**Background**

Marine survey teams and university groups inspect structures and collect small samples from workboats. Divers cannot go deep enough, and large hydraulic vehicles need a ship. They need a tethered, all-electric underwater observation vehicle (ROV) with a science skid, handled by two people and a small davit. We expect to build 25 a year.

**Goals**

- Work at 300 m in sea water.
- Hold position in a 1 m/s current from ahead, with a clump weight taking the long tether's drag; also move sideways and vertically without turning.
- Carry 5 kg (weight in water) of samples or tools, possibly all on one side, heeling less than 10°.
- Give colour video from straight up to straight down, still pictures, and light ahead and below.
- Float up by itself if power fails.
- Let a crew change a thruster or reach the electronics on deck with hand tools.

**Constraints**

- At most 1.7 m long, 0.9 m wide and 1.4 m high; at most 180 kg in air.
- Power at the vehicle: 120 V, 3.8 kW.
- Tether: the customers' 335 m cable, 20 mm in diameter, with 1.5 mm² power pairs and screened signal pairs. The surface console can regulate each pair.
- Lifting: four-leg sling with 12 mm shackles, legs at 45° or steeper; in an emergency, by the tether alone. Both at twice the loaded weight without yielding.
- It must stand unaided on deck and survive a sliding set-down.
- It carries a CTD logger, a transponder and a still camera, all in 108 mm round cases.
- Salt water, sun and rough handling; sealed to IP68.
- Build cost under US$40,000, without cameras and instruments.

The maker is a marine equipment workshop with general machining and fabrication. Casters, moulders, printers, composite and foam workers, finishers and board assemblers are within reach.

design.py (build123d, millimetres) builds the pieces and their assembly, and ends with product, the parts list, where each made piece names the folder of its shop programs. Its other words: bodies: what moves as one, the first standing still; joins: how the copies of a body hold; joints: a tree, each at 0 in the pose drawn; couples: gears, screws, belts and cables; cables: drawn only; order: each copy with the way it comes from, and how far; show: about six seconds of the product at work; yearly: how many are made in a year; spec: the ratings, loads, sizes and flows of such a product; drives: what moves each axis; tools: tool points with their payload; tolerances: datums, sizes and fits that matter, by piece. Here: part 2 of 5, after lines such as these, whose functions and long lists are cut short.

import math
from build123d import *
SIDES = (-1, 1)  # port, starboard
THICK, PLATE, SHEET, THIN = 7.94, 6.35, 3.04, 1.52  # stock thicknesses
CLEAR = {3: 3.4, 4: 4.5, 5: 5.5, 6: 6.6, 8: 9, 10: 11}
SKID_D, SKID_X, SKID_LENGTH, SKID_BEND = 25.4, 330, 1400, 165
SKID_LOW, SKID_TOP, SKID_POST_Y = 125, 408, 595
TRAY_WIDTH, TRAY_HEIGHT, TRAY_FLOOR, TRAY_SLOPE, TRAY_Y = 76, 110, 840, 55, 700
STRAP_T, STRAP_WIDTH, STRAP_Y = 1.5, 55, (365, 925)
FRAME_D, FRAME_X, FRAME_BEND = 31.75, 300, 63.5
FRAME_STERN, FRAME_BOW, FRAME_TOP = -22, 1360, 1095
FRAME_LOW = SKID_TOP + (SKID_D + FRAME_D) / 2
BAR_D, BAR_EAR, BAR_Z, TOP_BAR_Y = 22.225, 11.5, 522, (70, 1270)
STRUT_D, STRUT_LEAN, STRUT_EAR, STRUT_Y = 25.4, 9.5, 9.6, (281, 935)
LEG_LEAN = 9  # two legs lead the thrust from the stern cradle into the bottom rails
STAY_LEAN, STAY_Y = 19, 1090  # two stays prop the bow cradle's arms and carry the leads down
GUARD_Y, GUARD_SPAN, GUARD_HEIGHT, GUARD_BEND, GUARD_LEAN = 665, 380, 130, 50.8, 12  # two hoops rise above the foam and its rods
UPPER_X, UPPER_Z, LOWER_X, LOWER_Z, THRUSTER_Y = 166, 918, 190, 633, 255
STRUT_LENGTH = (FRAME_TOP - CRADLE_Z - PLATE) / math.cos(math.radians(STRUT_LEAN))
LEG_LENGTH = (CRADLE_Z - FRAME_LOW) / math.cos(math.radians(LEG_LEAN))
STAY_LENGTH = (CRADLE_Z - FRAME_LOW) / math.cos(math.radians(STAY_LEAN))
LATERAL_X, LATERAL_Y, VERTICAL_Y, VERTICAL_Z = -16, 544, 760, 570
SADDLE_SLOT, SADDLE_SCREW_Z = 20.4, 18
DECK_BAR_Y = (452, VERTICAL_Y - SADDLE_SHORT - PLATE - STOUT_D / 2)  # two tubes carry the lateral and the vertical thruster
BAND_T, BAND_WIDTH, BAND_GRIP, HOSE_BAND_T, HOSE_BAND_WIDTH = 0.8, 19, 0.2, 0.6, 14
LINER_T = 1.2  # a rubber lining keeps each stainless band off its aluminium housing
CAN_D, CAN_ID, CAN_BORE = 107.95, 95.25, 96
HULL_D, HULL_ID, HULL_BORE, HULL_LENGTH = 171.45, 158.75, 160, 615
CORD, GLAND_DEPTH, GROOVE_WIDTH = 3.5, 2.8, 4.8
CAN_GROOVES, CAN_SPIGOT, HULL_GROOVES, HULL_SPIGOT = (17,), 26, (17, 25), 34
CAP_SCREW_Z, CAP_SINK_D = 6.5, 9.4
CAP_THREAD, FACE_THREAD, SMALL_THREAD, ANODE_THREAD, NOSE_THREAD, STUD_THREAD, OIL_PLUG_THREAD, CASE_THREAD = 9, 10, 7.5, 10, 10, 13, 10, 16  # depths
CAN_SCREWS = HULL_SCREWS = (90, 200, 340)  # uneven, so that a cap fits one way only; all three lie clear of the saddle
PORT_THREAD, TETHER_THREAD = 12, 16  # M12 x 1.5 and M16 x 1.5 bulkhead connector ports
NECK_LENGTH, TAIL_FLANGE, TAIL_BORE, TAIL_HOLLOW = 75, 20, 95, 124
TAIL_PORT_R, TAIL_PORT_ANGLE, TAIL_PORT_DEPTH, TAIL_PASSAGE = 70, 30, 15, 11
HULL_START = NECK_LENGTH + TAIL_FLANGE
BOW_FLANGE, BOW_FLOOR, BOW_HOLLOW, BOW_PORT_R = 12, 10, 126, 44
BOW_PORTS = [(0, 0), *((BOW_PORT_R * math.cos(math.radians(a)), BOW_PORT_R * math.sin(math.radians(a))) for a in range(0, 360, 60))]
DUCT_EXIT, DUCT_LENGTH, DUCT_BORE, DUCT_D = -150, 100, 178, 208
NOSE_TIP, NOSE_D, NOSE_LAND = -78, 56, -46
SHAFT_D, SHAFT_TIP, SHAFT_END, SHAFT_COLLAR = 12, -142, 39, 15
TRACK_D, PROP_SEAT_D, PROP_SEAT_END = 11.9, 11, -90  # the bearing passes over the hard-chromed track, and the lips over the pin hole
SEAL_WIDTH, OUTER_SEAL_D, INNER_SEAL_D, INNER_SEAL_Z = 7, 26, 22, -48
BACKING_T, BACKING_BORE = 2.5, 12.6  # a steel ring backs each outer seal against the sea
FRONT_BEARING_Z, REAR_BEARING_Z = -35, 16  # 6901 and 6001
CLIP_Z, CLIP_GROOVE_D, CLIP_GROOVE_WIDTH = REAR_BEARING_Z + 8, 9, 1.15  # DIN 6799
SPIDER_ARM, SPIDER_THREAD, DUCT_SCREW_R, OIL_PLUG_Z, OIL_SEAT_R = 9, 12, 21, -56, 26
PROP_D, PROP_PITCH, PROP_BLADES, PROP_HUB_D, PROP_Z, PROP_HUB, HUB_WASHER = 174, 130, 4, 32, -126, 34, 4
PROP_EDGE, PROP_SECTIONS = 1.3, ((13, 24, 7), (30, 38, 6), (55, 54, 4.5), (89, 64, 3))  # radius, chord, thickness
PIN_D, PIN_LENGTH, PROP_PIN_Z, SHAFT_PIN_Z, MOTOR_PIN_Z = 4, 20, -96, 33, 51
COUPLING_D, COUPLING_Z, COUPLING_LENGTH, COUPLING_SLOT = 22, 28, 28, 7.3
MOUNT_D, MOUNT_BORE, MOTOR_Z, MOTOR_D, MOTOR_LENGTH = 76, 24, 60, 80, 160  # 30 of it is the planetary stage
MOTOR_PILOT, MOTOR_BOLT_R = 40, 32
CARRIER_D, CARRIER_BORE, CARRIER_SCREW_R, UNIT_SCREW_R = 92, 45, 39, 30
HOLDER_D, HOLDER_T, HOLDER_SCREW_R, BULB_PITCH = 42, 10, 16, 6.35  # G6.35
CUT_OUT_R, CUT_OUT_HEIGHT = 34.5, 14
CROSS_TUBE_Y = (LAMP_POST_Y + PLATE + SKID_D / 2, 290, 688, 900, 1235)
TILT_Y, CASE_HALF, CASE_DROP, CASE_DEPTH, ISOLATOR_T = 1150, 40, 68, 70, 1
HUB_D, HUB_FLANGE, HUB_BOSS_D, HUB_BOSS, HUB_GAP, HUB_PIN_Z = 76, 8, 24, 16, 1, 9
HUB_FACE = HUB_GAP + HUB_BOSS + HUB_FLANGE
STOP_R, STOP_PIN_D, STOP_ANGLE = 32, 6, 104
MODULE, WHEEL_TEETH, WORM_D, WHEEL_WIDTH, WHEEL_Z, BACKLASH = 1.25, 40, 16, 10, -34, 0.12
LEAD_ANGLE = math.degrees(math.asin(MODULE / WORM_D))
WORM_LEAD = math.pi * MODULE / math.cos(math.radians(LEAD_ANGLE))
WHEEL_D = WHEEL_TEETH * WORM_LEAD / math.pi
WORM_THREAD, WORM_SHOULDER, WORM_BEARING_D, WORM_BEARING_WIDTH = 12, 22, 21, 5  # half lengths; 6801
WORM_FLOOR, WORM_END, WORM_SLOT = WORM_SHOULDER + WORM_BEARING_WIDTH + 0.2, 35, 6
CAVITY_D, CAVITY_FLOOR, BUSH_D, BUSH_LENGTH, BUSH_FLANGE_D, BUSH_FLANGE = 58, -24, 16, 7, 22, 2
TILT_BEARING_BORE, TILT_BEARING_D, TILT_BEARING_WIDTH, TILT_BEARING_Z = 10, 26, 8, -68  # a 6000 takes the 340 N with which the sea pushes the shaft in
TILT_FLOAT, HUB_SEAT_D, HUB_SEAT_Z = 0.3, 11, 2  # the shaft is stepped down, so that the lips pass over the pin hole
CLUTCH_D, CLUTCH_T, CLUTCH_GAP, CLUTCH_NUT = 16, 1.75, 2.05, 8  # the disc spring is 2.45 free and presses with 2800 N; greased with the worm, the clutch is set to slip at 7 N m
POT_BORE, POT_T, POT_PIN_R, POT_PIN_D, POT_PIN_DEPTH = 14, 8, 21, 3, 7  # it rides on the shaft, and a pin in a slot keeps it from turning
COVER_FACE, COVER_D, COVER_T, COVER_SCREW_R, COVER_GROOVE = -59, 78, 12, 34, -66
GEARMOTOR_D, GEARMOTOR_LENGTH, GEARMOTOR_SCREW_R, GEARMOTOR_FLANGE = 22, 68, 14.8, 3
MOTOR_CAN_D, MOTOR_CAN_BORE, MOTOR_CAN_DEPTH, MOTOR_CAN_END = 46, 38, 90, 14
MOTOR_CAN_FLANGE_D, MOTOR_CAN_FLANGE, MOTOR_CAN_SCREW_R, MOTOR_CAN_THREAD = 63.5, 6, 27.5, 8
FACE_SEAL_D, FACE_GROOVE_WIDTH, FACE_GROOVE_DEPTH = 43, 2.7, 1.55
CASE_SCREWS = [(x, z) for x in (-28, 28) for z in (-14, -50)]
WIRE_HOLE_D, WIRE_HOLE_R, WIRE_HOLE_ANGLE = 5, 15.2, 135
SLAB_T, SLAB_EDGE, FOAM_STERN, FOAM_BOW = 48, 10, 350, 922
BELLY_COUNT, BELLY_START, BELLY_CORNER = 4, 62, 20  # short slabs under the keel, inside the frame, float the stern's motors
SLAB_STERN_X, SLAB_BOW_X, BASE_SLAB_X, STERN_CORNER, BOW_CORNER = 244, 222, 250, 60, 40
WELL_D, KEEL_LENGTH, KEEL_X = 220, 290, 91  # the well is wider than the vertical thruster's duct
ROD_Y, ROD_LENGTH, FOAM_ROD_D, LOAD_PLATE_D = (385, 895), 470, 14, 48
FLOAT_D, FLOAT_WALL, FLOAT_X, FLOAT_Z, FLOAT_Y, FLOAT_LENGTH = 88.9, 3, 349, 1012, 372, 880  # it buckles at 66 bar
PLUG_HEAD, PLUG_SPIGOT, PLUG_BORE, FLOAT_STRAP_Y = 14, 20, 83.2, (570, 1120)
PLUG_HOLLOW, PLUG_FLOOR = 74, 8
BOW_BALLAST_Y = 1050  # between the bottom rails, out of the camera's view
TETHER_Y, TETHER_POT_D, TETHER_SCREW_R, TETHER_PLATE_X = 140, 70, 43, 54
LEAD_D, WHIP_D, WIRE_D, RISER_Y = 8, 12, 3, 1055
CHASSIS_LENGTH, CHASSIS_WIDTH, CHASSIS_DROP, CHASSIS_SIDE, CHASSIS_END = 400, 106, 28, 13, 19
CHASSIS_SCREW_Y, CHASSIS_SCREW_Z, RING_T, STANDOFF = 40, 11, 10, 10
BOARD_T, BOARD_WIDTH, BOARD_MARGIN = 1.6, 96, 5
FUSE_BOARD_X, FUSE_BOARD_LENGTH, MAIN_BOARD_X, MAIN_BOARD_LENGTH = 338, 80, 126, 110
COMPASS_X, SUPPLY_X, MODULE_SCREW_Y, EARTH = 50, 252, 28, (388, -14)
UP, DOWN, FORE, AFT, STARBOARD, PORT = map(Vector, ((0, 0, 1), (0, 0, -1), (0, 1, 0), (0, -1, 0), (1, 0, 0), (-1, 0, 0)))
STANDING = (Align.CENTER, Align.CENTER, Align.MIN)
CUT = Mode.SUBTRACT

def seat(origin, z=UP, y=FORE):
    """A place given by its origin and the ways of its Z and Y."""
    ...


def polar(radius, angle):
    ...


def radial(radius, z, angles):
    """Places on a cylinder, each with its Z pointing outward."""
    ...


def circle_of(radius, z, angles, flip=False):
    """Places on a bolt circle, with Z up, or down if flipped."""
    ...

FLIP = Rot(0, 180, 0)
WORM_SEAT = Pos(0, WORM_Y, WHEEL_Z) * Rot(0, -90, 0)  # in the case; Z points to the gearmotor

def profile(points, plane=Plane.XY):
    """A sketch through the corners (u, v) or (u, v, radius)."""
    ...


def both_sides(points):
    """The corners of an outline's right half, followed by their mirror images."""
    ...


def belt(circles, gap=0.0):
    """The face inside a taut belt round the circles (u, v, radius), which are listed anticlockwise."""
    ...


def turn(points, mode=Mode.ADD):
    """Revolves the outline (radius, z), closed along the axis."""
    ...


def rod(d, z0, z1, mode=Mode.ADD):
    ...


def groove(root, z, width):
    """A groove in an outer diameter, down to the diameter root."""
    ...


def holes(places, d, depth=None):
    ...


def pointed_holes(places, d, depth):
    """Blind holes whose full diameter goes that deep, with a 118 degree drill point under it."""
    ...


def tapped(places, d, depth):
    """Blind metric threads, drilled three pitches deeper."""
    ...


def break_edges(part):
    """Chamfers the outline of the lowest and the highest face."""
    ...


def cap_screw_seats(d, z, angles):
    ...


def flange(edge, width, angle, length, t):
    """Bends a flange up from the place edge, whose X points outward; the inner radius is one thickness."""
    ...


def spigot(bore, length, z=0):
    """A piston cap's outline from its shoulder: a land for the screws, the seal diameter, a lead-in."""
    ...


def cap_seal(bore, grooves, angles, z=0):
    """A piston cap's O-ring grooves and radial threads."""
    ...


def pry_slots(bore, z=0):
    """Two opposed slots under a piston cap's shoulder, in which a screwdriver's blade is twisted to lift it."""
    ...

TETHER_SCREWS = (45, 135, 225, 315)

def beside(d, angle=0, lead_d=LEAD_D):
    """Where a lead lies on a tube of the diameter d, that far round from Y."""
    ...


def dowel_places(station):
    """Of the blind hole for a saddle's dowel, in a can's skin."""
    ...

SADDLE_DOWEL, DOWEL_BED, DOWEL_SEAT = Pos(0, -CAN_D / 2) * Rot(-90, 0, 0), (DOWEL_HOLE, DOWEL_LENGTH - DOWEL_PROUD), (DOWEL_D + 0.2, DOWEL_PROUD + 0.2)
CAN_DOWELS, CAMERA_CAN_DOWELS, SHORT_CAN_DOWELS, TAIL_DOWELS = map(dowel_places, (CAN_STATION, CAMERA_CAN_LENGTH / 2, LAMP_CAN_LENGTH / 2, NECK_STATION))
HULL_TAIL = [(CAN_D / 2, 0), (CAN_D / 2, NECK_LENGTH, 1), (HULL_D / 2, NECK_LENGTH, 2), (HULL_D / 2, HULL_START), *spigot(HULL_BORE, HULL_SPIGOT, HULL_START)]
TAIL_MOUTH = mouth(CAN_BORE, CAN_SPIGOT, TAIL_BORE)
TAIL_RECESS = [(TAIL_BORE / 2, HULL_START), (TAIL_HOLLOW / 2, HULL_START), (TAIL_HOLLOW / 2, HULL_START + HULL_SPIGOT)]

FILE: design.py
*TAIL_PORTS, TAIL_ANODE = circle_of(TAIL_PORT_R, NECK_LENGTH, (TAIL_PORT_ANGLE, 180 - TAIL_PORT_ANGLE, 180 + TAIL_PORT_ANGLE), flip=True)


def make_hull_tail():
    with BuildPart() as part:
        turn(HULL_TAIL)
        turn([*TAIL_MOUTH, *TAIL_RECESS], CUT)
        cap_screw_seats(CAN_D, CAP_SCREW_Z, CAN_SCREWS)
        cap_seal(HULL_BORE, HULL_GROOVES, HULL_SCREWS, HULL_START)
        pry_slots(HULL_BORE, HULL_START)
        tapped(TAIL_PORTS, TETHER_THREAD, TAIL_PORT_DEPTH)
        holes(TAIL_PORTS, TAIL_PASSAGE)
        tapped([TAIL_ANODE], 6, ANODE_THREAD)
        pointed_holes(TAIL_DOWELS, *DOWEL_SEAT)
    return part.part


BOW_CAP = [(HULL_D / 2, -BOW_FLANGE, 6), (HULL_D / 2, 0), *spigot(HULL_BORE, HULL_SPIGOT)]
BOW_CAP_HOLLOW = [(BOW_HOLLOW / 2, BOW_FLOOR), (BOW_HOLLOW / 2, HULL_SPIGOT)]
CHASSIS_HOLES = [Pos(s * CHASSIS_SCREW_Y, CHASSIS_SCREW_Z - CHASSIS_DROP, BOW_FLOOR) for s in SIDES]


def make_hull_bow_cap():
    with BuildPart() as part:
        turn(BOW_CAP)
        turn(BOW_CAP_HOLLOW, CUT)
        cap_seal(HULL_BORE, HULL_GROOVES, HULL_SCREWS)
        pry_slots(HULL_BORE)
        holes(BOW_PORTS, PORT_THREAD)
        tapped(CHASSIS_HOLES, 4, FACE_THREAD)
    return part.part


# ---------------------------------------------------------------- electronics

def board_holes(length, x=0):
    return [(x + u * (length / 2 - BOARD_MARGIN), v * (BOARD_WIDTH / 2 - BOARD_MARGIN)) for u in SIDES for v in SIDES]


STANDOFFS = board_holes(FUSE_BOARD_LENGTH, FUSE_BOARD_X) + board_holes(MAIN_BOARD_LENGTH, MAIN_BOARD_X)
MODULE_SCREWS = [(x, s * MODULE_SCREW_Y) for x in (COMPASS_X, SUPPLY_X) for s in SIDES]
CHASSIS_BASE, CHASSIS_RELIEF, CHASSIS_WINDOW = CHASSIS_WIDTH - 4 * THIN, 4, (19, 0, 56, 22)  # window: x, y, length, width
STANDOFF_D = 4.2


def make_chassis():
    length = CHASSIS_LENGTH - 4 * THIN
    with BuildPart() as part:
        with Locations((CHASSIS_LENGTH / 2, 0)):
            Box(length, CHASSIS_BASE, THIN, align=STANDING)
        for angle in (0, 180):
            middle = Pos(CHASSIS_LENGTH / 2, 0) * Rot(0, 0, angle)
            flange(middle * Pos(0, CHASSIS_BASE / 2) * Rot(0, 0, 90), length - 2 * CHASSIS_RELIEF, 90, CHASSIS_SIDE - 2 * THIN, THIN)
            flange(middle * Pos(length / 2, 0), CHASSIS_BASE - CHASSIS_RELIEF, 90, CHASSIS_END - 2 * THIN, THIN)
        holes([Pos(0, s * CHASSIS_SCREW_Y, CHASSIS_SCREW_Z) * Rot(0, 90, 0) for s in SIDES], CLEAR[4])
        holes(STANDOFFS, STANDOFF_D)
        holes(MODULE_SCREWS, CLEAR[3])
        holes([EARTH], CLEAR[4])
        with BuildSketch():
            with Locations(CHASSIS_WINDOW[:2]):
                SlotOverall(*CHASSIS_WINDOW[2:], rotation=90)
        extrude(amount=THIN, mode=CUT)
    return part.part


RING_HOLES = [(s * CHASSIS_SCREW_Y, CHASSIS_SCREW_Z - CHASSIS_DROP) for s in SIDES]


def make_support_ring():
    with BuildPart() as part:
        rod(HULL_ID - 1, 0, RING_T)
        extrude(profile(both_sides([(66, -6, 6), (58, 34, 30), (24, 62, 30)])), RING_T, mode=CUT)
        extrude(profile(both_sides([(22, -56, 10), (52, -32, 4)])), RING_T, mode=CUT)
        holes(RING_HOLES, 4)
    return part.part


def circuit_board(length):
    with BuildPart() as part:
        Box(length, BOARD_WIDTH, BOARD_T, align=STANDING)
        holes(board_holes(length), 3.2)
    return part.part


def make_fuse_board():
    return circuit_board(FUSE_BOARD_LENGTH)


def make_relay_board():
    return circuit_board(MAIN_BOARD_LENGTH)


def make_sensor_board():
    return circuit_board(MAIN_BOARD_LENGTH)


# ---------------------------------------------------------------- thruster

NOSE = [(NOSE_D / 2 - 0.6, NOSE_TIP), (NOSE_D / 2, NOSE_TIP + 0.6), (NOSE_D / 2, NOSE_LAND, 10), (CAN_D / 2, -10, 16), (CAN_D / 2, 0), *spigot(CAN_BORE, CAN_SPIGOT)]
SEAL_LEDGE = SEAL_WIDTH + BACKING_T  # under the face that meets the sea
SEAL_BORES = [(OUTER_SEAL_D / 2 + 0.4, NOSE_TIP), (OUTER_SEAL_D / 2, NOSE_TIP + 0.8), (OUTER_SEAL_D / 2, NOSE_TIP + SEAL_LEDGE), (INNER_SEAL_D / 2 + 0.3, NOSE_TIP + SEAL_LEDGE),
              (INNER_SEAL_D / 2, NOSE_TIP + SEAL_LEDGE + 0.8), (INNER_SEAL_D / 2, INNER_SEAL_Z + SEAL_WIDTH), (7, INNER_SEAL_Z + SEAL_WIDTH)]
BEARING_BORES = [(7, FRONT_BEARING_Z - 1), (12, FRONT_BEARING_Z - 1), (12, REAR_BEARING_Z - 0.5), (12.3, REAR_BEARING_Z), (14, REAR_BEARING_Z),
                 (14, CAN_SPIGOT - 0.5), (14.5, CAN_SPIGOT)]
DUCT_SCREWS = (30, 150, 270)
DUCT_HOLES, MOTOR_BOLT_HOLES = circle_of(DUCT_SCREW_R, NOSE_TIP, DUCT_SCREWS, flip=True), circle_of(MOTOR_BOLT_R, CAN_SPIGOT, (0, 180))
POCKET_R, POCKET_WIDTH, POCKET_DEPTH, POCKET_ARC, POCKET_STARTS = 26, 16, 50, 120, (30, 210)  # save weight
(OIL_PLUG,), OIL_SEAT_D = radial(OIL_SEAT_R, OIL_PLUG_Z, (90,)), 14


def make_thruster_nose():
    with BuildPart() as part:
        turn(NOSE)
        turn([*SEAL_BORES, *BEARING_BORES], CUT)
        cap_seal(CAN_BORE, CAN_GROOVES, CAN_SCREWS)
        pry_slots(CAN_BORE)
        tapped(DUCT_HOLES, 4, NOSE_THREAD)
        tapped(MOTOR_BOLT_HOLES, 5, STUD_THREAD)
        with BuildSketch(Plane.XY.offset(CAN_SPIGOT)) as pockets:
            for start in POCKET_STARTS:
                with BuildLine(mode=Mode.PRIVATE) as middle:
                    CenterArc((0, 0), POCKET_R, start, POCKET_ARC)
                SlotArc(middle.edge(), POCKET_WIDTH)
        extrude(pockets.sketch, POCKET_DEPTH, DOWN, mode=CUT)
        with Locations(OIL_PLUG):
            rod(OIL_SEAT_D, 0, 6, CUT)
        holes([OIL_PLUG], 6, OIL_PLUG_THREAD)
        holes([OIL_PLUG], 5, OIL_SEAT_R - 7)
    return part.part


def make_seal_backing():
    with BuildPart() as part:
        rod(OUTER_SEAL_D - 0.1, 0, BACKING_T)
        holes([(0, 0)], BACKING_BORE)
    return part.part


SHAFT_R, TRACK_R = SHAFT_D / 2, TRACK_D / 2
JOURNAL_R = SHAFT_R + 0.0025  # the middle of k5, for a bearing's inner ring
SHAFT_FRONT = [(3.2, SHAFT_TIP), (4, SHAFT_TIP + 0.8), (4, PROP_Z), (PROP_SEAT_D / 2, PROP_Z), (PROP_SEAT_D / 2, PROP_SEAT_END), (TRACK_R, PROP_SEAT_END + 3),
               (TRACK_R, FRONT_BEARING_Z - 2), (JOURNAL_R, FRONT_BEARING_Z - 1), (JOURNAL_R, FRONT_BEARING_Z + 6), (SHAFT_COLLAR / 2, FRONT_BEARING_Z + 6)]
SHAFT_REAR = [(SHAFT_COLLAR / 2, REAR_BEARING_Z), (JOURNAL_R, REAR_BEARING_Z), (JOURNAL_R, SHAFT_END - 0.6), (SHAFT_R - 0.6, SHAFT_END)]
SHAFT_RELIEF = (6.2, PROP_Z - 2, 2)  # thread relief: root, z, width
SHAFT_PINS = [Pos(0, 0, z) * Rot(0, 90, 0) for z in (PROP_PIN_Z, SHAFT_PIN_Z)]


def make_propeller_shaft():
    with BuildPart() as part:
        turn([*SHAFT_FRONT, *SHAFT_REAR])
        groove(*SHAFT_RELIEF)
        groove(CLIP_GROOVE_D, CLIP_Z, CLIP_GROOVE_WIDTH)
        holes(SHAFT_PINS, PIN_D)
    return part.part


SLEEVE_D, SLEEVE_BORE, SLEEVE_Z = 23.8, 20.6, FRONT_BEARING_Z + 6.5


def make_bearing_spacer():
    with BuildPart() as part:
        rod(SLEEVE_D, 0, REAR_BEARING_Z - SLEEVE_Z)
        holes([(0, 0)], SLEEVE_BORE)
    return part.part


COUPLING_BORE, PIN_SLOT = SHAFT_D + 0.3, PIN_D + 0.2


def make_coupling():
    with BuildPart() as part:
        rod(COUPLING_D, 0, COUPLING_LENGTH)
        holes([(0, 0)], COUPLING_BORE)
        with Locations(Pos(0, 0, 0), Pos(0, 0, COUPLING_LENGTH - COUPLING_SLOT) * Rot(0, 0, 90)):
            Box(COUPLING_D, PIN_SLOT, COUPLING_SLOT, align=STANDING, mode=CUT)
    return part.part


MOUNT = [(13.6, CLIP_Z), (13.97, CLIP_Z + 0.4), (13.97, CAN_SPIGOT), (MOUNT_D / 2 - 0.5, CAN_SPIGOT), (MOUNT_D / 2, CAN_SPIGOT + 0.5),
         (MOUNT_D / 2, MOTOR_Z - 0.5), (MOUNT_D / 2 - 0.5, MOTOR_Z)]
MOUNT_FLOOR, MOUNT_HOLE_D, MOUNT_HOLES = CAN_SPIGOT + 6, 13, circle_of(29, MOTOR_Z, [a for a in range(0, 360, 36) if a % 180])  # save weight
MOUNT_INSIDE = [(MOUNT_BORE / 2, CLIP_Z), (MOUNT_BORE / 2, MOUNT_FLOOR), (MOTOR_PILOT / 2, MOUNT_FLOOR), (MOTOR_PILOT / 2, MOTOR_Z - 0.5), (MOTOR_PILOT / 2 + 0.5, MOTOR_Z)]


def make_motor_mount():
    # Its spigot clamps the locating bearing, and it leads the motor's heat into the nose
    with BuildPart() as part:
        turn(MOUNT)
        turn(MOUNT_INSIDE, CUT)
        holes(MOTOR_BOLT_HOLES, CLEAR[5])
        holes(MOUNT_HOLES, MOUNT_HOLE_D)
    return part.part


SPIDER_Z, DUCT_SCREW_Z = NOSE_TIP - THICK, NOSE_TIP - THICK / 2
SPIDER_R = DUCT_BORE / 2 - 0.2
SPIDER_ENDS = radial(SPIDER_R, THICK / 2, DUCT_SCREWS)


def make_duct_spider():
    # Its hub also retains the outer shaft seal
    with BuildPart() as part:
        with BuildSketch() as sketch:
            Circle(NOSE_D / 2)
            with PolarLocations(0, len(DUCT_SCREWS), DUCT_SCREWS[0]):
                Rectangle(DUCT_BORE / 2, SPIDER_ARM, align=(Align.MIN, Align.CENTER))
            fillet(sketch.vertices().filter_by(lambda v: math.hypot(v.X, v.Y) < NOSE_D), 10)
            Circle(SPIDER_R, mode=Mode.INTERSECT)
        extrude(amount=THICK)
        holes([(0, 0)], 16)
        holes(circle_of(DUCT_SCREW_R, 0, DUCT_SCREWS), CLEAR[4])
        tapped(SPIDER_ENDS, 4, SPIDER_THREAD)
    return part.part


DUCT_INLET = DUCT_EXIT + DUCT_LENGTH
DUCT_TAIL = [(DUCT_BORE / 2 + 5, DUCT_EXIT), (DUCT_D / 2, DUCT_EXIT + 44, 150)]
DUCT_LIP = [(DUCT_D / 2, DUCT_INLET - 16, 40), (DUCT_D / 2 - 5, DUCT_INLET, 3)]
DUCT_BELL = [(DUCT_BORE / 2 + 5, DUCT_INLET, 3), (DUCT_BORE / 2, DUCT_INLET - 20, 40)]
DUCT_DIFFUSER = [(DUCT_BORE / 2, DUCT_EXIT + 18), (DUCT_BORE / 2 + 2, DUCT_EXIT)]


def make_duct():
    with BuildPart() as part:
        revolve(profile([*DUCT_TAIL, *DUCT_LIP, *DUCT_BELL, *DUCT_DIFFUSER], Plane.XZ), Axis.Z)
        cap_screw_seats(DUCT_D, DUCT_SCREW_Z, DUCT_SCREWS)
    return part.part


def propeller(hand):
    """A wide-tipped ducted propeller of even pitch; hand is 1 for right, -1 for left."""
    middle, top = PROP_Z + PROP_HUB / 2, PROP_Z + PROP_HUB
    with BuildPart() as blade:
        for radius, chord, thickness in PROP_SECTIONS:
            with BuildSketch(Plane.YZ.offset(radius)):
                at = Pos(0, middle) * Rot(0, 0, hand * math.degrees(math.atan2(PROP_PITCH, 2 * math.pi * radius)))
                with BuildLine(at):
                    for s in SIDES:
                        ThreePointArc((s * chord / 2, s * PROP_EDGE / 2), (0, s * thickness / 2), (-s * chord / 2, s * PROP_EDGE / 2))
                        Line((-s * chord / 2, s * PROP_EDGE / 2), (-s * chord / 2, -s * PROP_EDGE / 2))
                make_face()
        loft()
        rod(PROP_D, PROP_Z, top, Mode.INTERSECT)
    with BuildPart() as part:
        turn([(10, PROP_Z), (PROP_HUB_D / 2 + 1, PROP_Z + 3, 3), (PROP_HUB_D / 2 + 1, top)])
        with PolarLocations(0, PROP_BLADES, 45):
            add(blade.part)
        holes([(0, 0)], PROP_SEAT_D + 0.3)
        with Locations((0, 0, PROP_PIN_Z - PIN_D / 2)):
            Box(23, PIN_SLOT + 0.1, PROP_HUB, align=STANDING, mode=CUT)
    return part.part


def make_right_propeller():
    return propeller(1)


def make_left_propeller():
    return propeller(-1)


# ---------------------------------------------------------------- tilt unit

MOTOR_FACE = WORM_SEAT * Pos(0, 0, CASE_HALF)
COVER_HOLES = circle_of(COVER_SCREW_R, -CASE_DEPTH, (45, 135, 225, 315), flip=True)
MOTOR_CAN_HOLES = circle_of(MOTOR_CAN_SCREW_R, 0, (45, 135, 225, 315))
GEARMOTOR_HOLES = circle_of(GEARMOTOR_SCREW_R, 0, (45, 225))
CASE_HOLES = [Pos(x, CASE_HALF, z) * Rot(-90, 0, 0) for x, z in CASE_SCREWS]
STOP_HOLES = circle_of(STOP_R, 0, (180 - STOP_ANGLE, STOP_ANGLE - 180))
WIRE_WAY = Pos(*polar(WIRE_HOLE_R, WIRE_HOLE_ANGLE))
CASE_OUTLINE = both_sides([(CASE_HALF, -CASE_DROP, 3), (CASE_HALF, CASE_HALF, 3)])
STOP_DEPTH, WORM_RELIEF_D, WIRE_DEPTH, CASE_PORT_DEPTH = 10, 17, 26, 14
CASE_PORT, CASE_ANODE = Pos(CASE_HALF, 0, -47) * Rot(0, 90, 0), Pos(0, -CASE_DROP, -CASE_DEPTH / 2) * Rot(90, 0, 0)


def make_tilt_case():
    with BuildPart() as part:
        extrude(profile(CASE_OUTLINE), -CASE_DEPTH)
        break_edges(part)
        rod(CAVITY_D, -CASE_DEPTH, CAVITY_FLOOR, CUT)
        rod(OUTER_SEAL_D, -SEAL_LEDGE, 0, CUT)
        rod(INNER_SEAL_D, -SEAL_LEDGE - SEAL_WIDTH, 0, CUT)
        for at, d, size in ((Pos(0, 0, -CASE_DEPTH) * FLIP, CAVITY_D, 0.8), (Pos(), OUTER_SEAL_D, 0.5), (Pos(0, 0, -SEAL_LEDGE), INNER_SEAL_D, 0.3),
                            (MOTOR_FACE, WORM_BEARING_D, 0.5)):
            with Locations(at):
                CounterSinkHole(d / 2, d / 2 + size, 1, 90)
        holes([(0, 0)], BUSH_D)
        with Locations(MOTOR_FACE):
            rod(WORM_BEARING_D, -CASE_HALF - WORM_FLOOR, 0, CUT)
            rod(WORM_RELIEF_D, -CASE_HALF - WORM_FLOOR - 2, 0, CUT)
        with BuildSketch(Plane(MOTOR_FACE)):
            Circle((FACE_SEAL_D + FACE_GROOVE_WIDTH) / 2)
            Circle((FACE_SEAL_D - FACE_GROOVE_WIDTH) / 2, mode=CUT)
        extrude(amount=-FACE_GROOVE_DEPTH, mode=CUT)
        holes([MOTOR_FACE * WIRE_WAY], WIRE_HOLE_D, WIRE_DEPTH)
        tapped(COVER_HOLES, 4, FACE_THREAD)
        tapped([MOTOR_FACE * at for at in MOTOR_CAN_HOLES], 4, MOTOR_CAN_THREAD)
        tapped([MOTOR_FACE * at for at in GEARMOTOR_HOLES], 3, SMALL_THREAD)
        tapped(CASE_HOLES, 6, CASE_THREAD)
        holes(STOP_HOLES, STOP_PIN_D, STOP_DEPTH)
        holes(STOP_HOLES, STOP_PIN_D - 0.2, STOP_DEPTH + 2.5)
        holes([CASE_PORT], PORT_THREAD, CASE_PORT_DEPTH)
        tapped([CASE_ANODE], 6, ANODE_THREAD)
    return part.part


def make_case_isolator():
    # Keeps the aluminium case off the stainless cradle
    with BuildPart() as part:
        extrude(profile(both_sides([(CASE_HALF - 3, 0, 3), (CASE_HALF - 3, -CASE_DEPTH, 3)])), ISOLATOR_T)
        holes(CASE_SCREWS, CLEAR[6])
    return part.part


COVER = [(COVER_D / 2 - 1, -CASE_DEPTH - COVER_T), (COVER_D / 2, 1 - CASE_DEPTH - COVER_T), (COVER_D / 2, -CASE_DEPTH), (CAVITY_D / 2 - 0.04, -CASE_DEPTH),
         (CAVITY_D / 2 - 0.04, COVER_FACE - 1), (CAVITY_D / 2 - 0.5, COVER_FACE)]
COVER_BORE = [(TILT_BEARING_D / 2 - 2, TILT_BEARING_Z - 1.5), (TILT_BEARING_D / 2 - 2, TILT_BEARING_Z), (TILT_BEARING_D / 2, TILT_BEARING_Z),
              (TILT_BEARING_D / 2, COVER_FACE - 0.6), (TILT_BEARING_D / 2 + 0.4, COVER_FACE)]
COVER_SEAL = (CAVITY_D - 4, COVER_GROOVE, 3.4)  # for a 2.5 cord: root, z, width
POT_PIN, POT_PILOT = Pos(0, POT_PIN_R, COVER_FACE), (POT_PIN_D - 0.2, POT_PIN_DEPTH + 0.5)


def make_tilt_cover():
    with BuildPart() as part:
        turn(COVER)
        turn(COVER_BORE, CUT)
        groove(*COVER_SEAL)
        holes(COVER_HOLES, CLEAR[4])
        holes([POT_PIN], POT_PIN_D, POT_PIN_DEPTH)
        pointed_holes([POT_PIN], *POT_PILOT)
    return part.part


MOTOR_CAN_LENGTH = MOTOR_CAN_DEPTH + MOTOR_CAN_END
MOTOR_CAN = [(MOTOR_CAN_FLANGE_D / 2, 0), (MOTOR_CAN_FLANGE_D / 2, MOTOR_CAN_FLANGE), (MOTOR_CAN_D / 2, MOTOR_CAN_FLANGE), (MOTOR_CAN_D / 2, MOTOR_CAN_LENGTH, 3)]
MOTOR_CAN_INSIDE = [(MOTOR_CAN_BORE / 2 + 0.4, 0), (MOTOR_CAN_BORE / 2, 0.4), (MOTOR_CAN_BORE / 2, MOTOR_CAN_DEPTH)]


def make_tilt_motor_can():
    with BuildPart() as part:
        turn(MOTOR_CAN)
        turn(MOTOR_CAN_INSIDE, CUT)
        holes([(0, 0)], PORT_THREAD)
        holes(MOTOR_CAN_HOLES, CLEAR[4])
    return part.part


BUSH = [(BUSH_D / 2 - 0.4, -BUSH_LENGTH), (BUSH_D / 2 + 0.03, 0.8 - BUSH_LENGTH), (BUSH_D / 2 + 0.03, 0), (BUSH_FLANGE_D / 2, 0), (BUSH_FLANGE_D / 2, BUSH_FLANGE)]
BUSH_BORE = SHAFT_D + 0.2  # acetal closes in when pressed and in the cold


def make_tilt_bush():
    with BuildPart() as part:
        turn(BUSH)
        holes([(0, 0)], BUSH_BORE)
    return part.part


WHEEL_FRONT, WHEEL_BACK = WHEEL_Z + WHEEL_WIDTH / 2, WHEEL_Z - WHEEL_WIDTH / 2
CLUTCH_END = WHEEL_BACK - CLUTCH_GAP - CLUTCH_NUT - 1
TILT_SHOULDER, TILT_COLLAR = TILT_BEARING_Z + TILT_BEARING_WIDTH, CAVITY_FLOOR - BUSH_FLANGE - TILT_FLOAT
TILT_JOURNAL_R, HUB_SEAT_R = TILT_BEARING_BORE / 2 + 0.002, HUB_SEAT_D / 2 - 0.012  # the middles of k5 and f7
TILT_SHAFT_REAR = [(TILT_JOURNAL_R - 0.5, TILT_BEARING_Z), (TILT_JOURNAL_R, TILT_BEARING_Z + 0.8), (TILT_JOURNAL_R, TILT_SHOULDER), (POT_BORE / 2 - 0.3, TILT_SHOULDER),
                   (POT_BORE / 2, TILT_SHOULDER + 0.3), (POT_BORE / 2, CLUTCH_END), (CLUTCH_D / 2, CLUTCH_END + 1), (CLUTCH_D / 2, WHEEL_FRONT), (15, WHEEL_FRONT)]
TILT_SHAFT_FRONT = [(15, TILT_COLLAR), (SHAFT_R, TILT_COLLAR), (SHAFT_R, 0), (HUB_SEAT_R, HUB_SEAT_Z), (HUB_SEAT_R, HUB_FACE - 2), (HUB_SEAT_R - 0.5, HUB_FACE - 1)]
CLUTCH_RELIEF = (14, WHEEL_BACK - 1, 3)  # thread relief: root, z, width
POT_FLAT, POT_FLAT_END = 6.2, COVER_FACE + POT_T + 0.6  # drives the potentiometer, and keeps it against the cover
HUB_PIN = Pos(0, 0, HUB_PIN_Z) * Rot(90, 0, 0)


def make_tilt_shaft():
    with BuildPart() as part:
        turn([*TILT_SHAFT_REAR, *TILT_SHAFT_FRONT])
        groove(*CLUTCH_RELIEF)
        with Locations((0, POT_FLAT, POT_FLAT_END)):
            Box(POT_BORE, POT_BORE, POT_FLAT_END - TILT_SHOULDER, align=(Align.CENTER, Align.MIN, Align.MAX), mode=CUT)
        holes([HUB_PIN], PIN_D)
    return part.part


WHEEL_BORE, WHEEL_CHAMFER = CLUTCH_D + 0.05, 0.5


def make_worm_wheel():
    pitch, base = WHEEL_D / 2, WHEEL_D / 2 * math.cos(math.radians(20))
    involute = lambda r: math.degrees(math.tan(math.acos(base / r)) - math.acos(base / r))
    half = lambda r: 90 / WHEEL_TEETH - math.degrees(BACKLASH / WHEEL_D) + involute(pitch) - involute(r)
    radii = [pitch + MODULE * k for k in (-1.2, -0.7, 0, 0.5, 1)]
    root, step = pitch - 1.25 * MODULE, 360 / WHEEL_TEETH
    twist = math.degrees(WHEEL_WIDTH * math.tan(math.radians(LEAD_ANGLE)) / pitch)
    with BuildPart() as part:
        for s in SIDES:
            with BuildSketch(Plane.XY.offset(s * WHEEL_WIDTH / 2)):
                with BuildLine():
                    for a in (k * step + s * twist / 2 for k in range(WHEEL_TEETH)):
                        rise = [polar(root, a - half(radii[0])), *(polar(r, a - half(r)) for r in radii[1:])]
                        fall = [polar(root, a + half(radii[0])), *(polar(r, a + half(r)) for r in radii[1:])]
                        Spline(*rise)
                        Line(rise[-1], fall[-1])
                        Spline(*reversed(fall))
                        Line(fall[0], polar(root, a + step - half(radii[0])))
                make_face()
        loft(ruled=True)
        with Locations((0, 0, WHEEL_WIDTH / 2)):
            CounterSinkHole(WHEEL_BORE / 2, WHEEL_BORE / 2 + WHEEL_CHAMFER, None, 90)
    return part.part


WORM_TIP, WORM_ROOT, WORM_NECK = WORM_D / 2 + MODULE, WORM_D / 2 - 1.25 * MODULE, 12.4
WORM_GROOVE_FLOOR = WORM_LEAD / 2 + BACKLASH - 2.5 * MODULE * math.tan(math.radians(20))
WORM_JOURNAL_R = SHAFT_R + 0.005  # m5

WORM_FAR = [(SHAFT_R - 0.5, -WORM_SHOULDER - WORM_BEARING_WIDTH), (WORM_JOURNAL_R, 0.5 - WORM_SHOULDER - WORM_BEARING_WIDTH), (WORM_JOURNAL_R, -WORM_SHOULDER),
            (7.2, -WORM_SHOULDER), (7.2, -WORM_THREAD), (WORM_TIP, -WORM_THREAD)]
WORM_NEAR = [(WORM_TIP, WORM_THREAD), (7.2, WORM_THREAD), (7.2, WORM_SHOULDER), (WORM_JOURNAL_R, WORM_SHOULDER), (WORM_JOURNAL_R, WORM_END - 0.5),
             (SHAFT_R - 0.5, WORM_END)]
WORM_RELIEFS = [(WORM_NECK, z, 7) for z in (-WORM_THREAD - 7, WORM_THREAD)]


def make_worm():
    flare = (WORM_TIP + 0.2 - WORM_ROOT) * math.tan(math.radians(20))
    half = WORM_GROOVE_FLOOR / 2
    section = profile([(WORM_ROOT, -half), (WORM_TIP + 0.2, -half - flare), (WORM_TIP + 0.2, half + flare), (WORM_ROOT, half)], Plane.XZ)
    one_turn = sweep(section, Helix(WORM_LEAD, WORM_LEAD, WORM_D / 2), is_frenet=True)
    with BuildPart() as part:
        turn([*WORM_FAR, *WORM_NEAR])
        for relief in WORM_RELIEFS:
            groove(*relief)
        for k in range(-4, 4):
            with Locations((0, 0, (k - 0.25) * WORM_LEAD)):
                add(one_turn, mode=CUT)
        with Locations((0, 0, WORM_END - WORM_SLOT)):
            Box(WORM_D, PIN_SLOT, WORM_SLOT, align=STANDING, mode=CUT)  # takes the gearmotor's tang
    return part.part


HUB = [(HUB_BOSS_D / 2 - 0.5, HUB_GAP), (HUB_BOSS_D / 2, HUB_GAP + 0.5), (HUB_BOSS_D / 2, HUB_GAP + HUB_BOSS), (HUB_D / 2, HUB_GAP + HUB_BOSS), (HUB_D / 2, HUB_FACE)]
HUB_BORE = [(HUB_SEAT_D / 2 + 1, HUB_GAP), (HUB_SEAT_D / 2, HUB_SEAT_Z + 0.5), (HUB_SEAT_D / 2, HUB_FACE)]
HUB_SCREWS, HUB_STOP = circle_of(SADDLE_SCREW_Z, HUB_FACE, (0, 180)), Pos(-STOP_R, 0, HUB_FACE)


def make_tilt_hub():
    with BuildPart() as part:
        turn(HUB)
        turn(HUB_BORE, CUT)
        holes(HUB_SCREWS, CLEAR[6])
        holes([HUB_STOP], STOP_PIN_D)
        holes([HUB_PIN], PIN_D)
    return part.part


# ---------------------------------------------------------------- flotation

FOAM_LENGTH, WELL_Y = FOAM_BOW - FOAM_STERN, VERTICAL_Y - FOAM_STERN
FOAM_RODS = [(0, y - FOAM_STERN) for y in ROD_Y]
SLAB_OUTLINE = both_sides([(SLAB_STERN_X, 0, STERN_CORNER), (SLAB_BOW_X, FOAM_LENGTH, BOW_CORNER)])
BASE_SLAB_OUTLINE = both_sides([(BASE_SLAB_X, 0, STERN_CORNER), (BASE_SLAB_X, FOAM_LENGTH, BOW_CORNER)])


def make_foam_slab():
    with BuildPart() as part:
        extrude(profile(SLAB_OUTLINE), SLAB_T)
        fillet(part.edges().group_by(Axis.Z)[0] + part.edges().group_by(Axis.Z)[-1], SLAB_EDGE)
        holes([(0, WELL_Y)], WELL_D)
        holes(FOAM_RODS, FOAM_ROD_D)
    return part.part


def make_foam_base_slab():
    with BuildPart() as part:
        extrude(profile(BASE_SLAB_OUTLINE), SLAB_T)
        fillet(part.edges().group_by(Axis.Z)[-1], SLAB_EDGE)
        holes([(0, WELL_Y)], WELL_D)
        fillet(part.faces().sort_by(Axis.Z)[0].inner_wires()[0].edges(), SLAB_EDGE)  # the well's mouth
        holes([Pos(s * UPPER_X, 0, -SLAB_T) * Rot(90, 0, 0) for s in SIDES], HULL_D)
        holes(FOAM_RODS, FOAM_ROD_D)
    return part.part


KEEL_OUTLINE = both_sides([(KEEL_X, 0), (KEEL_X, KEEL_LENGTH)])


def make_foam_keel():
    with BuildPart() as part:
        extrude(profile(KEEL_OUTLINE), SLAB_T)
        holes([Pos(s * UPPER_X, 0, SLAB_T) * Rot(90, 0, 0) for s in SIDES], HULL_D)
        holes(FOAM_RODS[:1], FOAM_ROD_D)
    return part.part


BELLY_OUTLINE = both_sides([(KEEL_X, 0, BELLY_CORNER), (KEEL_X, KEEL_LENGTH - BELLY_START, BELLY_CORNER)])


def make_foam_belly_slab():
    with BuildPart() as part:
        extrude(profile(BELLY_OUTLINE), SLAB_T)
    return part.part


def make_load_plate():
    with BuildPart() as part:
        rod(LOAD_PLATE_D, 0, SHEET)
        holes([(0, 0)], CLEAR[10])
    return part.part


FLOAT_ID = FLOAT_D - 2 * FLOAT_WALL
FLOAT_MOUTH = [(PLUG_BORE / 2, 0), (PLUG_BORE / 2, PLUG_SPIGOT + 1), (FLOAT_ID / 2, PLUG_SPIGOT + 2)]


def make_float_tube():
    # A drawn tube's bore strays by 0.3, so its ends are bored for the plugs
    with BuildPart() as part:
        rod(FLOAT_D, 0, FLOAT_LENGTH)
        turn([*FLOAT_MOUTH, *((r, FLOAT_LENGTH - z) for r, z in reversed(FLOAT_MOUTH))], CUT)
    return part.part


PLUG_R = PLUG_BORE / 2 - 0.05
FLOAT_PLUG = [(FLOAT_D / 2, -PLUG_HEAD, 10), (FLOAT_D / 2, 0), (PLUG_R, 0), (PLUG_R, PLUG_SPIGOT - 1), (PLUG_R - 1, PLUG_SPIGOT)]
FLOAT_PLUG_HOLLOW = [(PLUG_HOLLOW / 2, PLUG_FLOOR - PLUG_HEAD), (PLUG_HOLLOW / 2, PLUG_SPIGOT)]


def make_float_plug():
    with BuildPart() as part:
        turn(FLOAT_PLUG)
        turn(FLOAT_PLUG_HOLLOW, CUT)
    return part.part


# ---------------------------------------------------------------- standard parts

HEADS = {3: (5.5, 2.5), 4: (7, 3), 5: (8.5, 4), 6: (10, 5), 8: (13, 6)}  # ISO 4762: head, key
NUTS = {4: (7, 3.2, 5), 5: (8, 4.7, 6.2), 6: (10, 5.2, 7), 8: (13, 6.8, 9.2), 10: (16, 8.4, 11.4)}  # across flats, height, with its nylon ring


def hexagon(across, z0, z1, mode=Mode.ADD):
    with BuildSketch(Plane.XY.offset(z0)) as sketch:
        RegularPolygon(across / 2, 6, major_radius=False)
    extrude(sketch.sketch, z1 - z0, mode=mode)


def make_screw(d, length):
    head, key = HEADS[d]
    with BuildPart() as part:
        turn([(0.4 * d, -length), (d / 2, 0.1 * d - length), (d / 2, 0), (head / 2, 0), (head / 2, 0.9 * d), (0.45 * head, d)])
        hexagon(key, 0.45 * d, d, CUT)
    return part.part


def make_sunk_screw(length):
    with BuildPart() as part:
        turn([(1.6, -length), (2, 0.4 - length), (2, -2.48), (4.48, 0)])
        hexagon(2.5, -1.76, 0, CUT)
    return part.part


def chamfered_hexagon(across, height):
    hexagon(across, 0, height)
    turn([(across / 2, 0), (across * 0.58, across * 0.062), (across * 0.58, height - across * 0.062), (across / 2, height)], Mode.INTERSECT)


def make_bolt(length):
    """ISO 4017 M6, threaded to the head."""
    with BuildPart() as part:
        chamfered_hexagon(10, 4)
        turn([(2.4, -length), (3, 0.6 - length), (3, 0)])
    return part.part


def make_nut(d, across, height, ring=None):
    with BuildPart() as part:
        chamfered_hexagon(across, height)
        if ring:
            turn([(across * 0.47, height), (across * 0.4, ring)])
        holes([(0, 0)], d)
    return part.part


def make_ring(bore, d, width):
    """A washer, a standoff or a bearing's ring."""
    with BuildPart() as part:
        rod(d, 0, width)
        holes([(0, 0)], bore)
    return part.part


def make_bearing(bore, d, width):
    race = bore + 0.32 * (d - bore)
    return make_ring(bore, race, width), make_ring(race + 0.1, d, width)


def make_pin(d, length):
    with BuildPart() as part:
        turn([(0.4 * d, 0), (d / 2, 0.1 * d), (d / 2, length - 0.1 * d), (0.4 * d, length)])
    return part.part


def make_threaded_rod(d, length):
    with BuildPart() as part:
        turn([(d / 2 - 0.6, -length), (d / 2, 0.6 - length), (d / 2, 0)])
    return part.part


LUG_T, LUG_TAIL, LUG_BARREL = 0.8, 10, 8


def make_earth_lug(d):
    with BuildPart() as part:
        extrude(belt([(0, 0, d), (0, -LUG_TAIL, 2.5)]), LUG_T)
        with Locations((0, -LUG_TAIL)):
            rod(4.5, 0, LUG_BARREL)
        holes([(0, 0)], d + 0.3)
    return part.part


def make_o_ring(bore, cord):
    with BuildPart() as part:
        Torus((bore + cord) / 2, cord / 2)
    return part.part


def make_e_clip():
    with BuildPart() as part:
        rod(18.5, 0, 1.1)
        holes([(0, 0)], CLIP_GROOVE_D)
        extrude(profile([(0, -3.8), (10, -3.8), (10, 3.8), (0, 3.8)]), 1.1, mode=CUT)
    return part.part


def make_lip_seal(d):
    with BuildPart() as part:
        revolve(profile([(SHAFT_R + 0.8, 0), (d / 2, 0), (d / 2, SEAL_WIDTH), (d / 2 - 1.5, SEAL_WIDTH), (d / 2 - 1.5, 1.5), (SHAFT_R + 1.8, 1.5),
                         (SHAFT_R + 1.5, 6), (SHAFT_R + 0.3, 6), (SHAFT_R - 0.25, 4.8)], Plane.XZ), Axis.Z)
    return part.part


def make_clutch_washer():
    with BuildPart() as part:
        revolve(profile([(8.15, 0), (12, 0), (15.75, CLUTCH_GAP - CLUTCH_T), (15.75, CLUTCH_GAP), (13, CLUTCH_GAP), (8.15, CLUTCH_T)], Plane.XZ), Axis.Z)
    return part.part


def make_band(circles, width, t, lock, size, screw=False):
    """A band or strap round the circles, with its screw housing or buckle at the place lock."""
    with BuildPart() as part:
        extrude(belt(circles, t), width / 2, both=True)
        with Locations(lock):
            Box(size, size / 2, width, align=(Align.CENTER, Align.MIN, Align.CENTER))
        if screw:
            with Locations(lock * Pos(0, size / 4 + 0.5) * Rot(0, 90, 0)):
                rod(size / 2.6, 0, size * 0.8)
        extrude(belt(circles), width / 2, both=True, mode=CUT)
    return part.part


def make_saddle_band(d, circle):
    return make_band([(0, 0, d / 2 + LINER_T - BAND_GRIP), circle], BAND_WIDTH, BAND_T, Pos(0, d / 2 + LINER_T - 0.5), 22, screw=True)


def make_band_liner(d):
    with BuildPart() as part:
        with BuildSketch():
            Circle(d / 2 + LINER_T - BAND_GRIP)
            Circle(d / 2 - BAND_GRIP, mode=CUT)
            split(bisect_by=Plane.ZX.offset(-d / 3))
        extrude(amount=BAND_WIDTH / 2, both=True)
    return part.part


def make_twin_band(d, span, width, t, size, screw=False):
    return make_band([(0, 0, FRAME_D / 2), (0, span, d / 2)], width, t, Rot(0, 0, 130) * Pos(0, FRAME_D / 2 - 0.8), size, screw)


def make_tray_strap():
    x, low, top = TRAY_WIDTH / 2 - 0.3, STRAP_T + 0.3, STRAP_T + TRAY_HEIGHT
    circles = [(x, low, 0.3), (x, top, 0.3), (0, SKID_LOW, SKID_D / 2), (-x, top, 0.3), (-x, low, 0.3)]
    return make_band(circles, STRAP_WIDTH, STRAP_T, Pos(0, SKID_LOW + SKID_D / 2 - 1), 12)


def make_cable_tie(d, angles=(0,), lead_d=LEAD_D):
    circles = [(0, 0, d / 2), *((*beside(d, angle, lead_d), lead_d / 2 + 0.2) for angle in reversed(angles))]
    return make_band(circles, 4.8, 1.2, Rot(0, 0, 180) * Pos(0, d / 2 - 0.3), 8)


def make_plate_tie(width, lead_at):
    """Round a strip of plate that stands on Y = 0, and a lead on its top or its +X edge."""
    corners = [(u * width / 2, v, 0.1) for u, v in ((1, PLATE), (-1, PLATE), (-1, 0), (1, 0))]
    loop = (*lead_at, LEAD_D / 2 + 0.2)
    return make_band([corners[0], loop, *corners[1:]] if lead_at[1] > PLATE else [*corners[1:3], loop], 4.8, 1.2, Pos(-width / 4, -0.1) * Rot(0, 0, 180), 8)


# ---------------------------------------------------------------- bought units

def make_motor_stator():
    with BuildPart() as part:
        turn([(MOTOR_PILOT / 2 - 0.02, -2.5), (MOTOR_PILOT / 2 - 0.02, 0), (MOTOR_D / 2, 0), (MOTOR_D / 2, MOTOR_LENGTH, 3)])
        turn([(SHAFT_R + 0.05, -2.5), (SHAFT_R + 0.05, 42), (27, 42), (27, 125), (15, 125), (15, 146), (SHAFT_R + 0.05, 146), (SHAFT_R + 0.05, 157)], CUT)
        holes(circle_of(MOTOR_BOLT_R, 0, (0, 180)), CLEAR[5])
    return part.part


def make_motor_rotor():
    # The armature and the planetary stage's output are drawn as one
    with BuildPart() as part:
        turn([(SHAFT_R, -15), (SHAFT_R, 42.2), (20, 42.2), (26.5, 49), (26.5, 116), (20, 123), (14.5, 123), (14.5, 145.8), (SHAFT_R, 145.8), (SHAFT_R, 156)])
        with Locations((0, 0, MOTOR_PIN_Z - MOTOR_Z)):
            Cylinder(PIN_D / 2, 20, rotation=(90, 0, 0))
    return part.part


def make_gearmotor():
    with BuildPart() as part:
        turn([(WORM_BEARING_D / 2 - 0.02, WORM_SHOULDER + WORM_BEARING_WIDTH - CASE_HALF), (WORM_BEARING_D / 2 - 0.02, 0), (MOTOR_CAN_BORE / 2 - 0.1, 0),
              (MOTOR_CAN_BORE / 2 - 0.1, GEARMOTOR_FLANGE), (GEARMOTOR_D / 2, GEARMOTOR_FLANGE), (GEARMOTOR_D / 2, GEARMOTOR_LENGTH, 1)])
        turn([(8.5, -14), (8.5, 0), (3.05, 0), (3.05, 4), (8.1, 4), (8.1, 60)], CUT)
        holes(GEARMOTOR_HOLES, CLEAR[3])
        holes([WIRE_WAY], WIRE_HOLE_D)
    return part.part


def make_gearmotor_output():
    with BuildPart() as part:
        turn([(3, WORM_END - CASE_HALF + 0.5), (3, 4.1), (8, 4.1), (8, 59.9)])
        with Locations((0, 0, WORM_END - CASE_HALF - WORM_SLOT + 0.5)):
            Box(10, PIN_SLOT - 0.1, WORM_SLOT + 1, align=STANDING)
    return part.part


def make_potentiometer():
    with BuildPart() as part:
        rod(32, 0, POT_T)
        extrude(belt([(0, 0, 4.5), (0, POT_PIN_R + 1, 4.5)]), 2)
        holes([(0, 0)], POT_BORE + 4.1)
        rod(POT_BORE + 10.1, 1.9, POT_T - 1.9, CUT)
        with BuildSketch():
            with Locations((0, POT_PIN_R)):
                SlotOverall(POT_PIN_D + 2, POT_PIN_D + 0.05, rotation=90)
        extrude(amount=2, mode=CUT)
    return part.part


def make_potentiometer_rotor():
    with BuildPart() as part:
        rod(POT_BORE + 4, 0, POT_T)
        rod(POT_BORE + 10, 2, POT_T - 2)
        with BuildSketch():
            Circle(POT_BORE / 2 + 0.025)
            split(bisect_by=Plane.ZX.offset(POT_FLAT + 0.025), keep=Keep.BOTTOM)
        extrude(amount=POT_T, mode=CUT)
    return part.part


CONNECTOR_SHANK, CONNECTOR_HEX, CONNECTOR_TOP = 13, 7, 19
PLUG_TOP, ANGLE_PLUG_Z, ANGLE_PLUG_TAIL = 48, 32, 28
SHELLS = {PORT_THREAD: (19, 15, 11), TETHER_THREAD: (24, 21, 13.5)}  # across flats, the sleeve's thread, the sleeve's radius


def make_connector(d):
    across, sleeve, _ = SHELLS[d]
    with BuildPart() as part:
        rod(d, -CONNECTOR_SHANK, 0)
        hexagon(across, 0, CONNECTOR_HEX)
        rod(sleeve, CONNECTOR_HEX, CONNECTOR_TOP)
    return part.part


def make_straight_plug(d):
    _, sleeve, r = SHELLS[d]
    with BuildPart() as part:
        turn([(r, CONNECTOR_HEX + 2), (r, 36, 2), (r - 3.5, 38), (r - 4.5, PLUG_TOP)])
        rod(sleeve, 0, CONNECTOR_TOP, CUT)
    return part.part


def make_angle_plug(d):
    _, sleeve, r = SHELLS[d]
    with BuildPart() as part:
        turn([(r, CONNECTOR_HEX + 2), (r, 23), (r - 2, 24), (r - 2, ANGLE_PLUG_Z + 9, 4)])
        with Locations(Pos(0, 0, ANGLE_PLUG_Z) * Rot(0, 90, 0)):
            rod(13, 0, ANGLE_PLUG_TAIL)
        rod(sleeve, 0, CONNECTOR_TOP, CUT)
    return part.part


def make_port_plug(height):
    with BuildPart() as part:
        rod(PORT_THREAD, -CONNECTOR_SHANK, 0)
        hexagon(19, 0, CONNECTOR_HEX)
        turn([(8, CONNECTOR_HEX), (8, height, 1.5)])
    return part.part


def make_oil_plug():
    with BuildPart() as part:
        turn([(3, -8), (3, 0), (6, 0), (6, 3.5, 1.5)])
        hexagon(4, 1, 3.5, CUT)
    return part.part


def make_anode():
    with BuildPart() as part:
        turn([(3, -7), (3, 0), (10.5, 0), (10.5, 16, 4)])
    return part.part


CAMERA_BLOCK, COMPASS_HEIGHT, SUPPLY_HEIGHT = 88, 15, 24
UNIT_HOLES = circle_of(UNIT_SCREW_R, 0, (90, 270), flip=True)


def make_zoom_camera():
    with BuildPart() as part:
        extrude(profile(both_sides([(25, -34, 4), (25, 34, 4)])), CAMERA_BLOCK)
        rod(40, -28, 0)
        rod(32, -28, -26, CUT)
        holes(UNIT_HOLES, 3, 8)
    return part.part


BULB_PINS = [(s * BULB_PITCH / 2, 0) for s in SIDES]


def make_lamp_holder():
    with BuildPart() as part:
        rod(HOLDER_D, 0, HOLDER_T)
        holes(circle_of(HOLDER_SCREW_R, 0, (90, 270)), CLEAR[3])
        holes(BULB_PINS, 1.25, 8)
    return part.part


def make_bulb():
    with BuildPart() as part:
        turn([(8, -48, 7), (8, -14, 3), (6.5, -10), (6.5, 0)])
        with Locations(*BULB_PINS):
            rod(1.25, 0, 7.5)
    return part.part


def make_cut_out():
    with BuildPart() as part:
        rod(4, -6, 0)
        hexagon(16, 0, 4)
        rod(15.5, 4, CUT_OUT_HEIGHT)
    return part.part


def make_module(length, width, height):
    """A potted module with two M3 inserts in its base."""
    with BuildPart() as part:
        Box(length, width, height, align=STANDING)
        fillet(part.edges().filter_by(Axis.Z), 3)
        holes([(0, s * MODULE_SCREW_Y) for s in SIDES], 3, 8)
    return part.part


def make_pad(length, width, height):
    with BuildPart() as part:
        Box(length, width, height, align=STANDING)
        fillet(part.edges().filter_by(Axis.Z), 3)
    return part.part


def make_instrument(aft, fore, stem_d, stem):
    """A self-contained instrument in a 108 case, with a stem at its -Z end and a locating socket in its side."""
    with BuildPart() as part:
        turn([(stem_d / 2, -aft - stem, min(4, stem / 2)), (stem_d / 2, -aft), (CAN_D / 2, -aft, 10), (CAN_D / 2, fore, 10)])
        holes(dowel_places(0), *DOWEL_SEAT)
    return part.part


def make_transducer():
    with BuildPart() as part:
        turn([(26, 0), (26, 46, 18)])
    return part.part


STILL_HALF = 75


def make_still_camera():
    with BuildPart() as part:
        turn([(34, 5 - STILL_HALF), (38, -STILL_HALF), (CAN_D / 2, -STILL_HALF, 5), (CAN_D / 2, STILL_HALF, 8)])
        rod(68, -STILL_HALF, 5 - STILL_HALF, CUT)
        holes([(0, 0, STILL_HALF)], PORT_THREAD, 16)
        holes(dowel_places(0), *DOWEL_SEAT)
    return part.part


WHIP_Z, WHIP_STUB, POT_TOP = (30, 56), 58, 170


def make_termination():
    with BuildPart() as part:
        r = TETHER_POT_D / 2
        turn([(22, -92), (22, -102), (29, -102, 2), (29, -78), (r, -70), (r, 0), (51, 0), (51, 6), (r, 6), (r, 80, 8), (19, 84), (12, POT_TOP)])
        rod(44, -102, -92, CUT)
        with Locations(*(at for z in WHIP_Z for at in radial(0, z, (180,)))):
            rod(18, 0, WHIP_STUB)
        holes(circle_of(TETHER_SCREW_R, 0, TETHER_SCREWS), CLEAR[6], 7)
    return part.part


# ---------------------------------------------------------------- assembly

def each(places, *local):
    """Every local place in every one of the places."""
    return [at * spot for at in places for spot in local]


def lift(z):
    return Pos(0, 0, z)


def lay(part, places):
    return [at * part for at in places]


def facing(at, way):
    """The place at, turned about its Z so that its X points as nearly as it can that way."""
    z = Plane(at).z_dir
    return Location(Plane(at.position, x_dir=way - z * way.dot(z), z_dir=z))


def keyed(key, places, keys):
    return [at for at, k in zip(places, keys) if k == key]


def o_ring_places(caps, grooves):
    return each(caps, *(lift(z + GROOVE_WIDTH / 2) for z in grooves))


def sunk(d, angles, z=CAP_SCREW_Z):
    return radial(d / 2 - (CAP_SINK_D - 8.96) / 2, z, angles)


ACROSS = Rot(0, 90, 0)
HOOPS = [seat((s * FRAME_X, y, FRAME_LOW), way, UP) for s in SIDES for y, way in ((FRAME_STERN, STARBOARD), (FRAME_BOW, PORT))]
STERN_STRUTS, STRUTS = ([seat((s * FRAME_X, y, FRAME_TOP), AFT * s, PORT * s) * Rot(0, 0, -STRUT_LEAN) * Pos(-STRUT_LENGTH, 0) for s in SIDES] for y in STRUT_Y)
STERN_EYES, EYES = ([seat((s * FRAME_X, y + THICK / 2, FRAME_TOP), AFT, UP) for s in SIDES] for y in STRUT_Y)
GUARDS = [seat((s * FRAME_X, GUARD_Y, FRAME_TOP), STARBOARD * s, UP) * Rot(-GUARD_LEAN, 0, 0) for s in SIDES]
LEGS, STAYS = ([seat((s * FRAME_X, y, FRAME_LOW), FORE * s, PORT * s) * Rot(0, 0, -lean) * Pos(-length, 0) for s in SIDES]
               for y, lean, length in ((STRUT_Y[0], LEG_LEAN, LEG_LENGTH), (STAY_Y, STAY_LEAN, STAY_LENGTH)))
STERN_TOP_BAR, BOW_TOP_BAR = (seat((0, y, FRAME_TOP), AFT, UP) for y in TOP_BAR_Y)
DECK_BARS = [seat((0, y, FRAME_LOW), AFT, UP) for y in DECK_BAR_Y]
BALLAST_BARS = [Pos(0, FRAME_STERN, BAR_Z), seat((0, BOW_BALLAST_Y, FRAME_LOW), AFT, UP)]
RUNNERS = [seat((s * SKID_X, SKID_LENGTH / 2, SKID_LOW), STARBOARD, UP) for s in SIDES]
POSTS = [seat((s * SKID_X, SKID_POST_Y, (SKID_LOW + SKID_TOP) / 2), AFT, PORT) for s in SIDES]
RAILS = [seat((s * SKID_X, SKID_LENGTH / 2, SKID_TOP), UP, PORT) for s in SIDES]
CROSS_TUBES = [seat((0, y, SKID_TOP), AFT, UP) for y in CROSS_TUBE_Y]
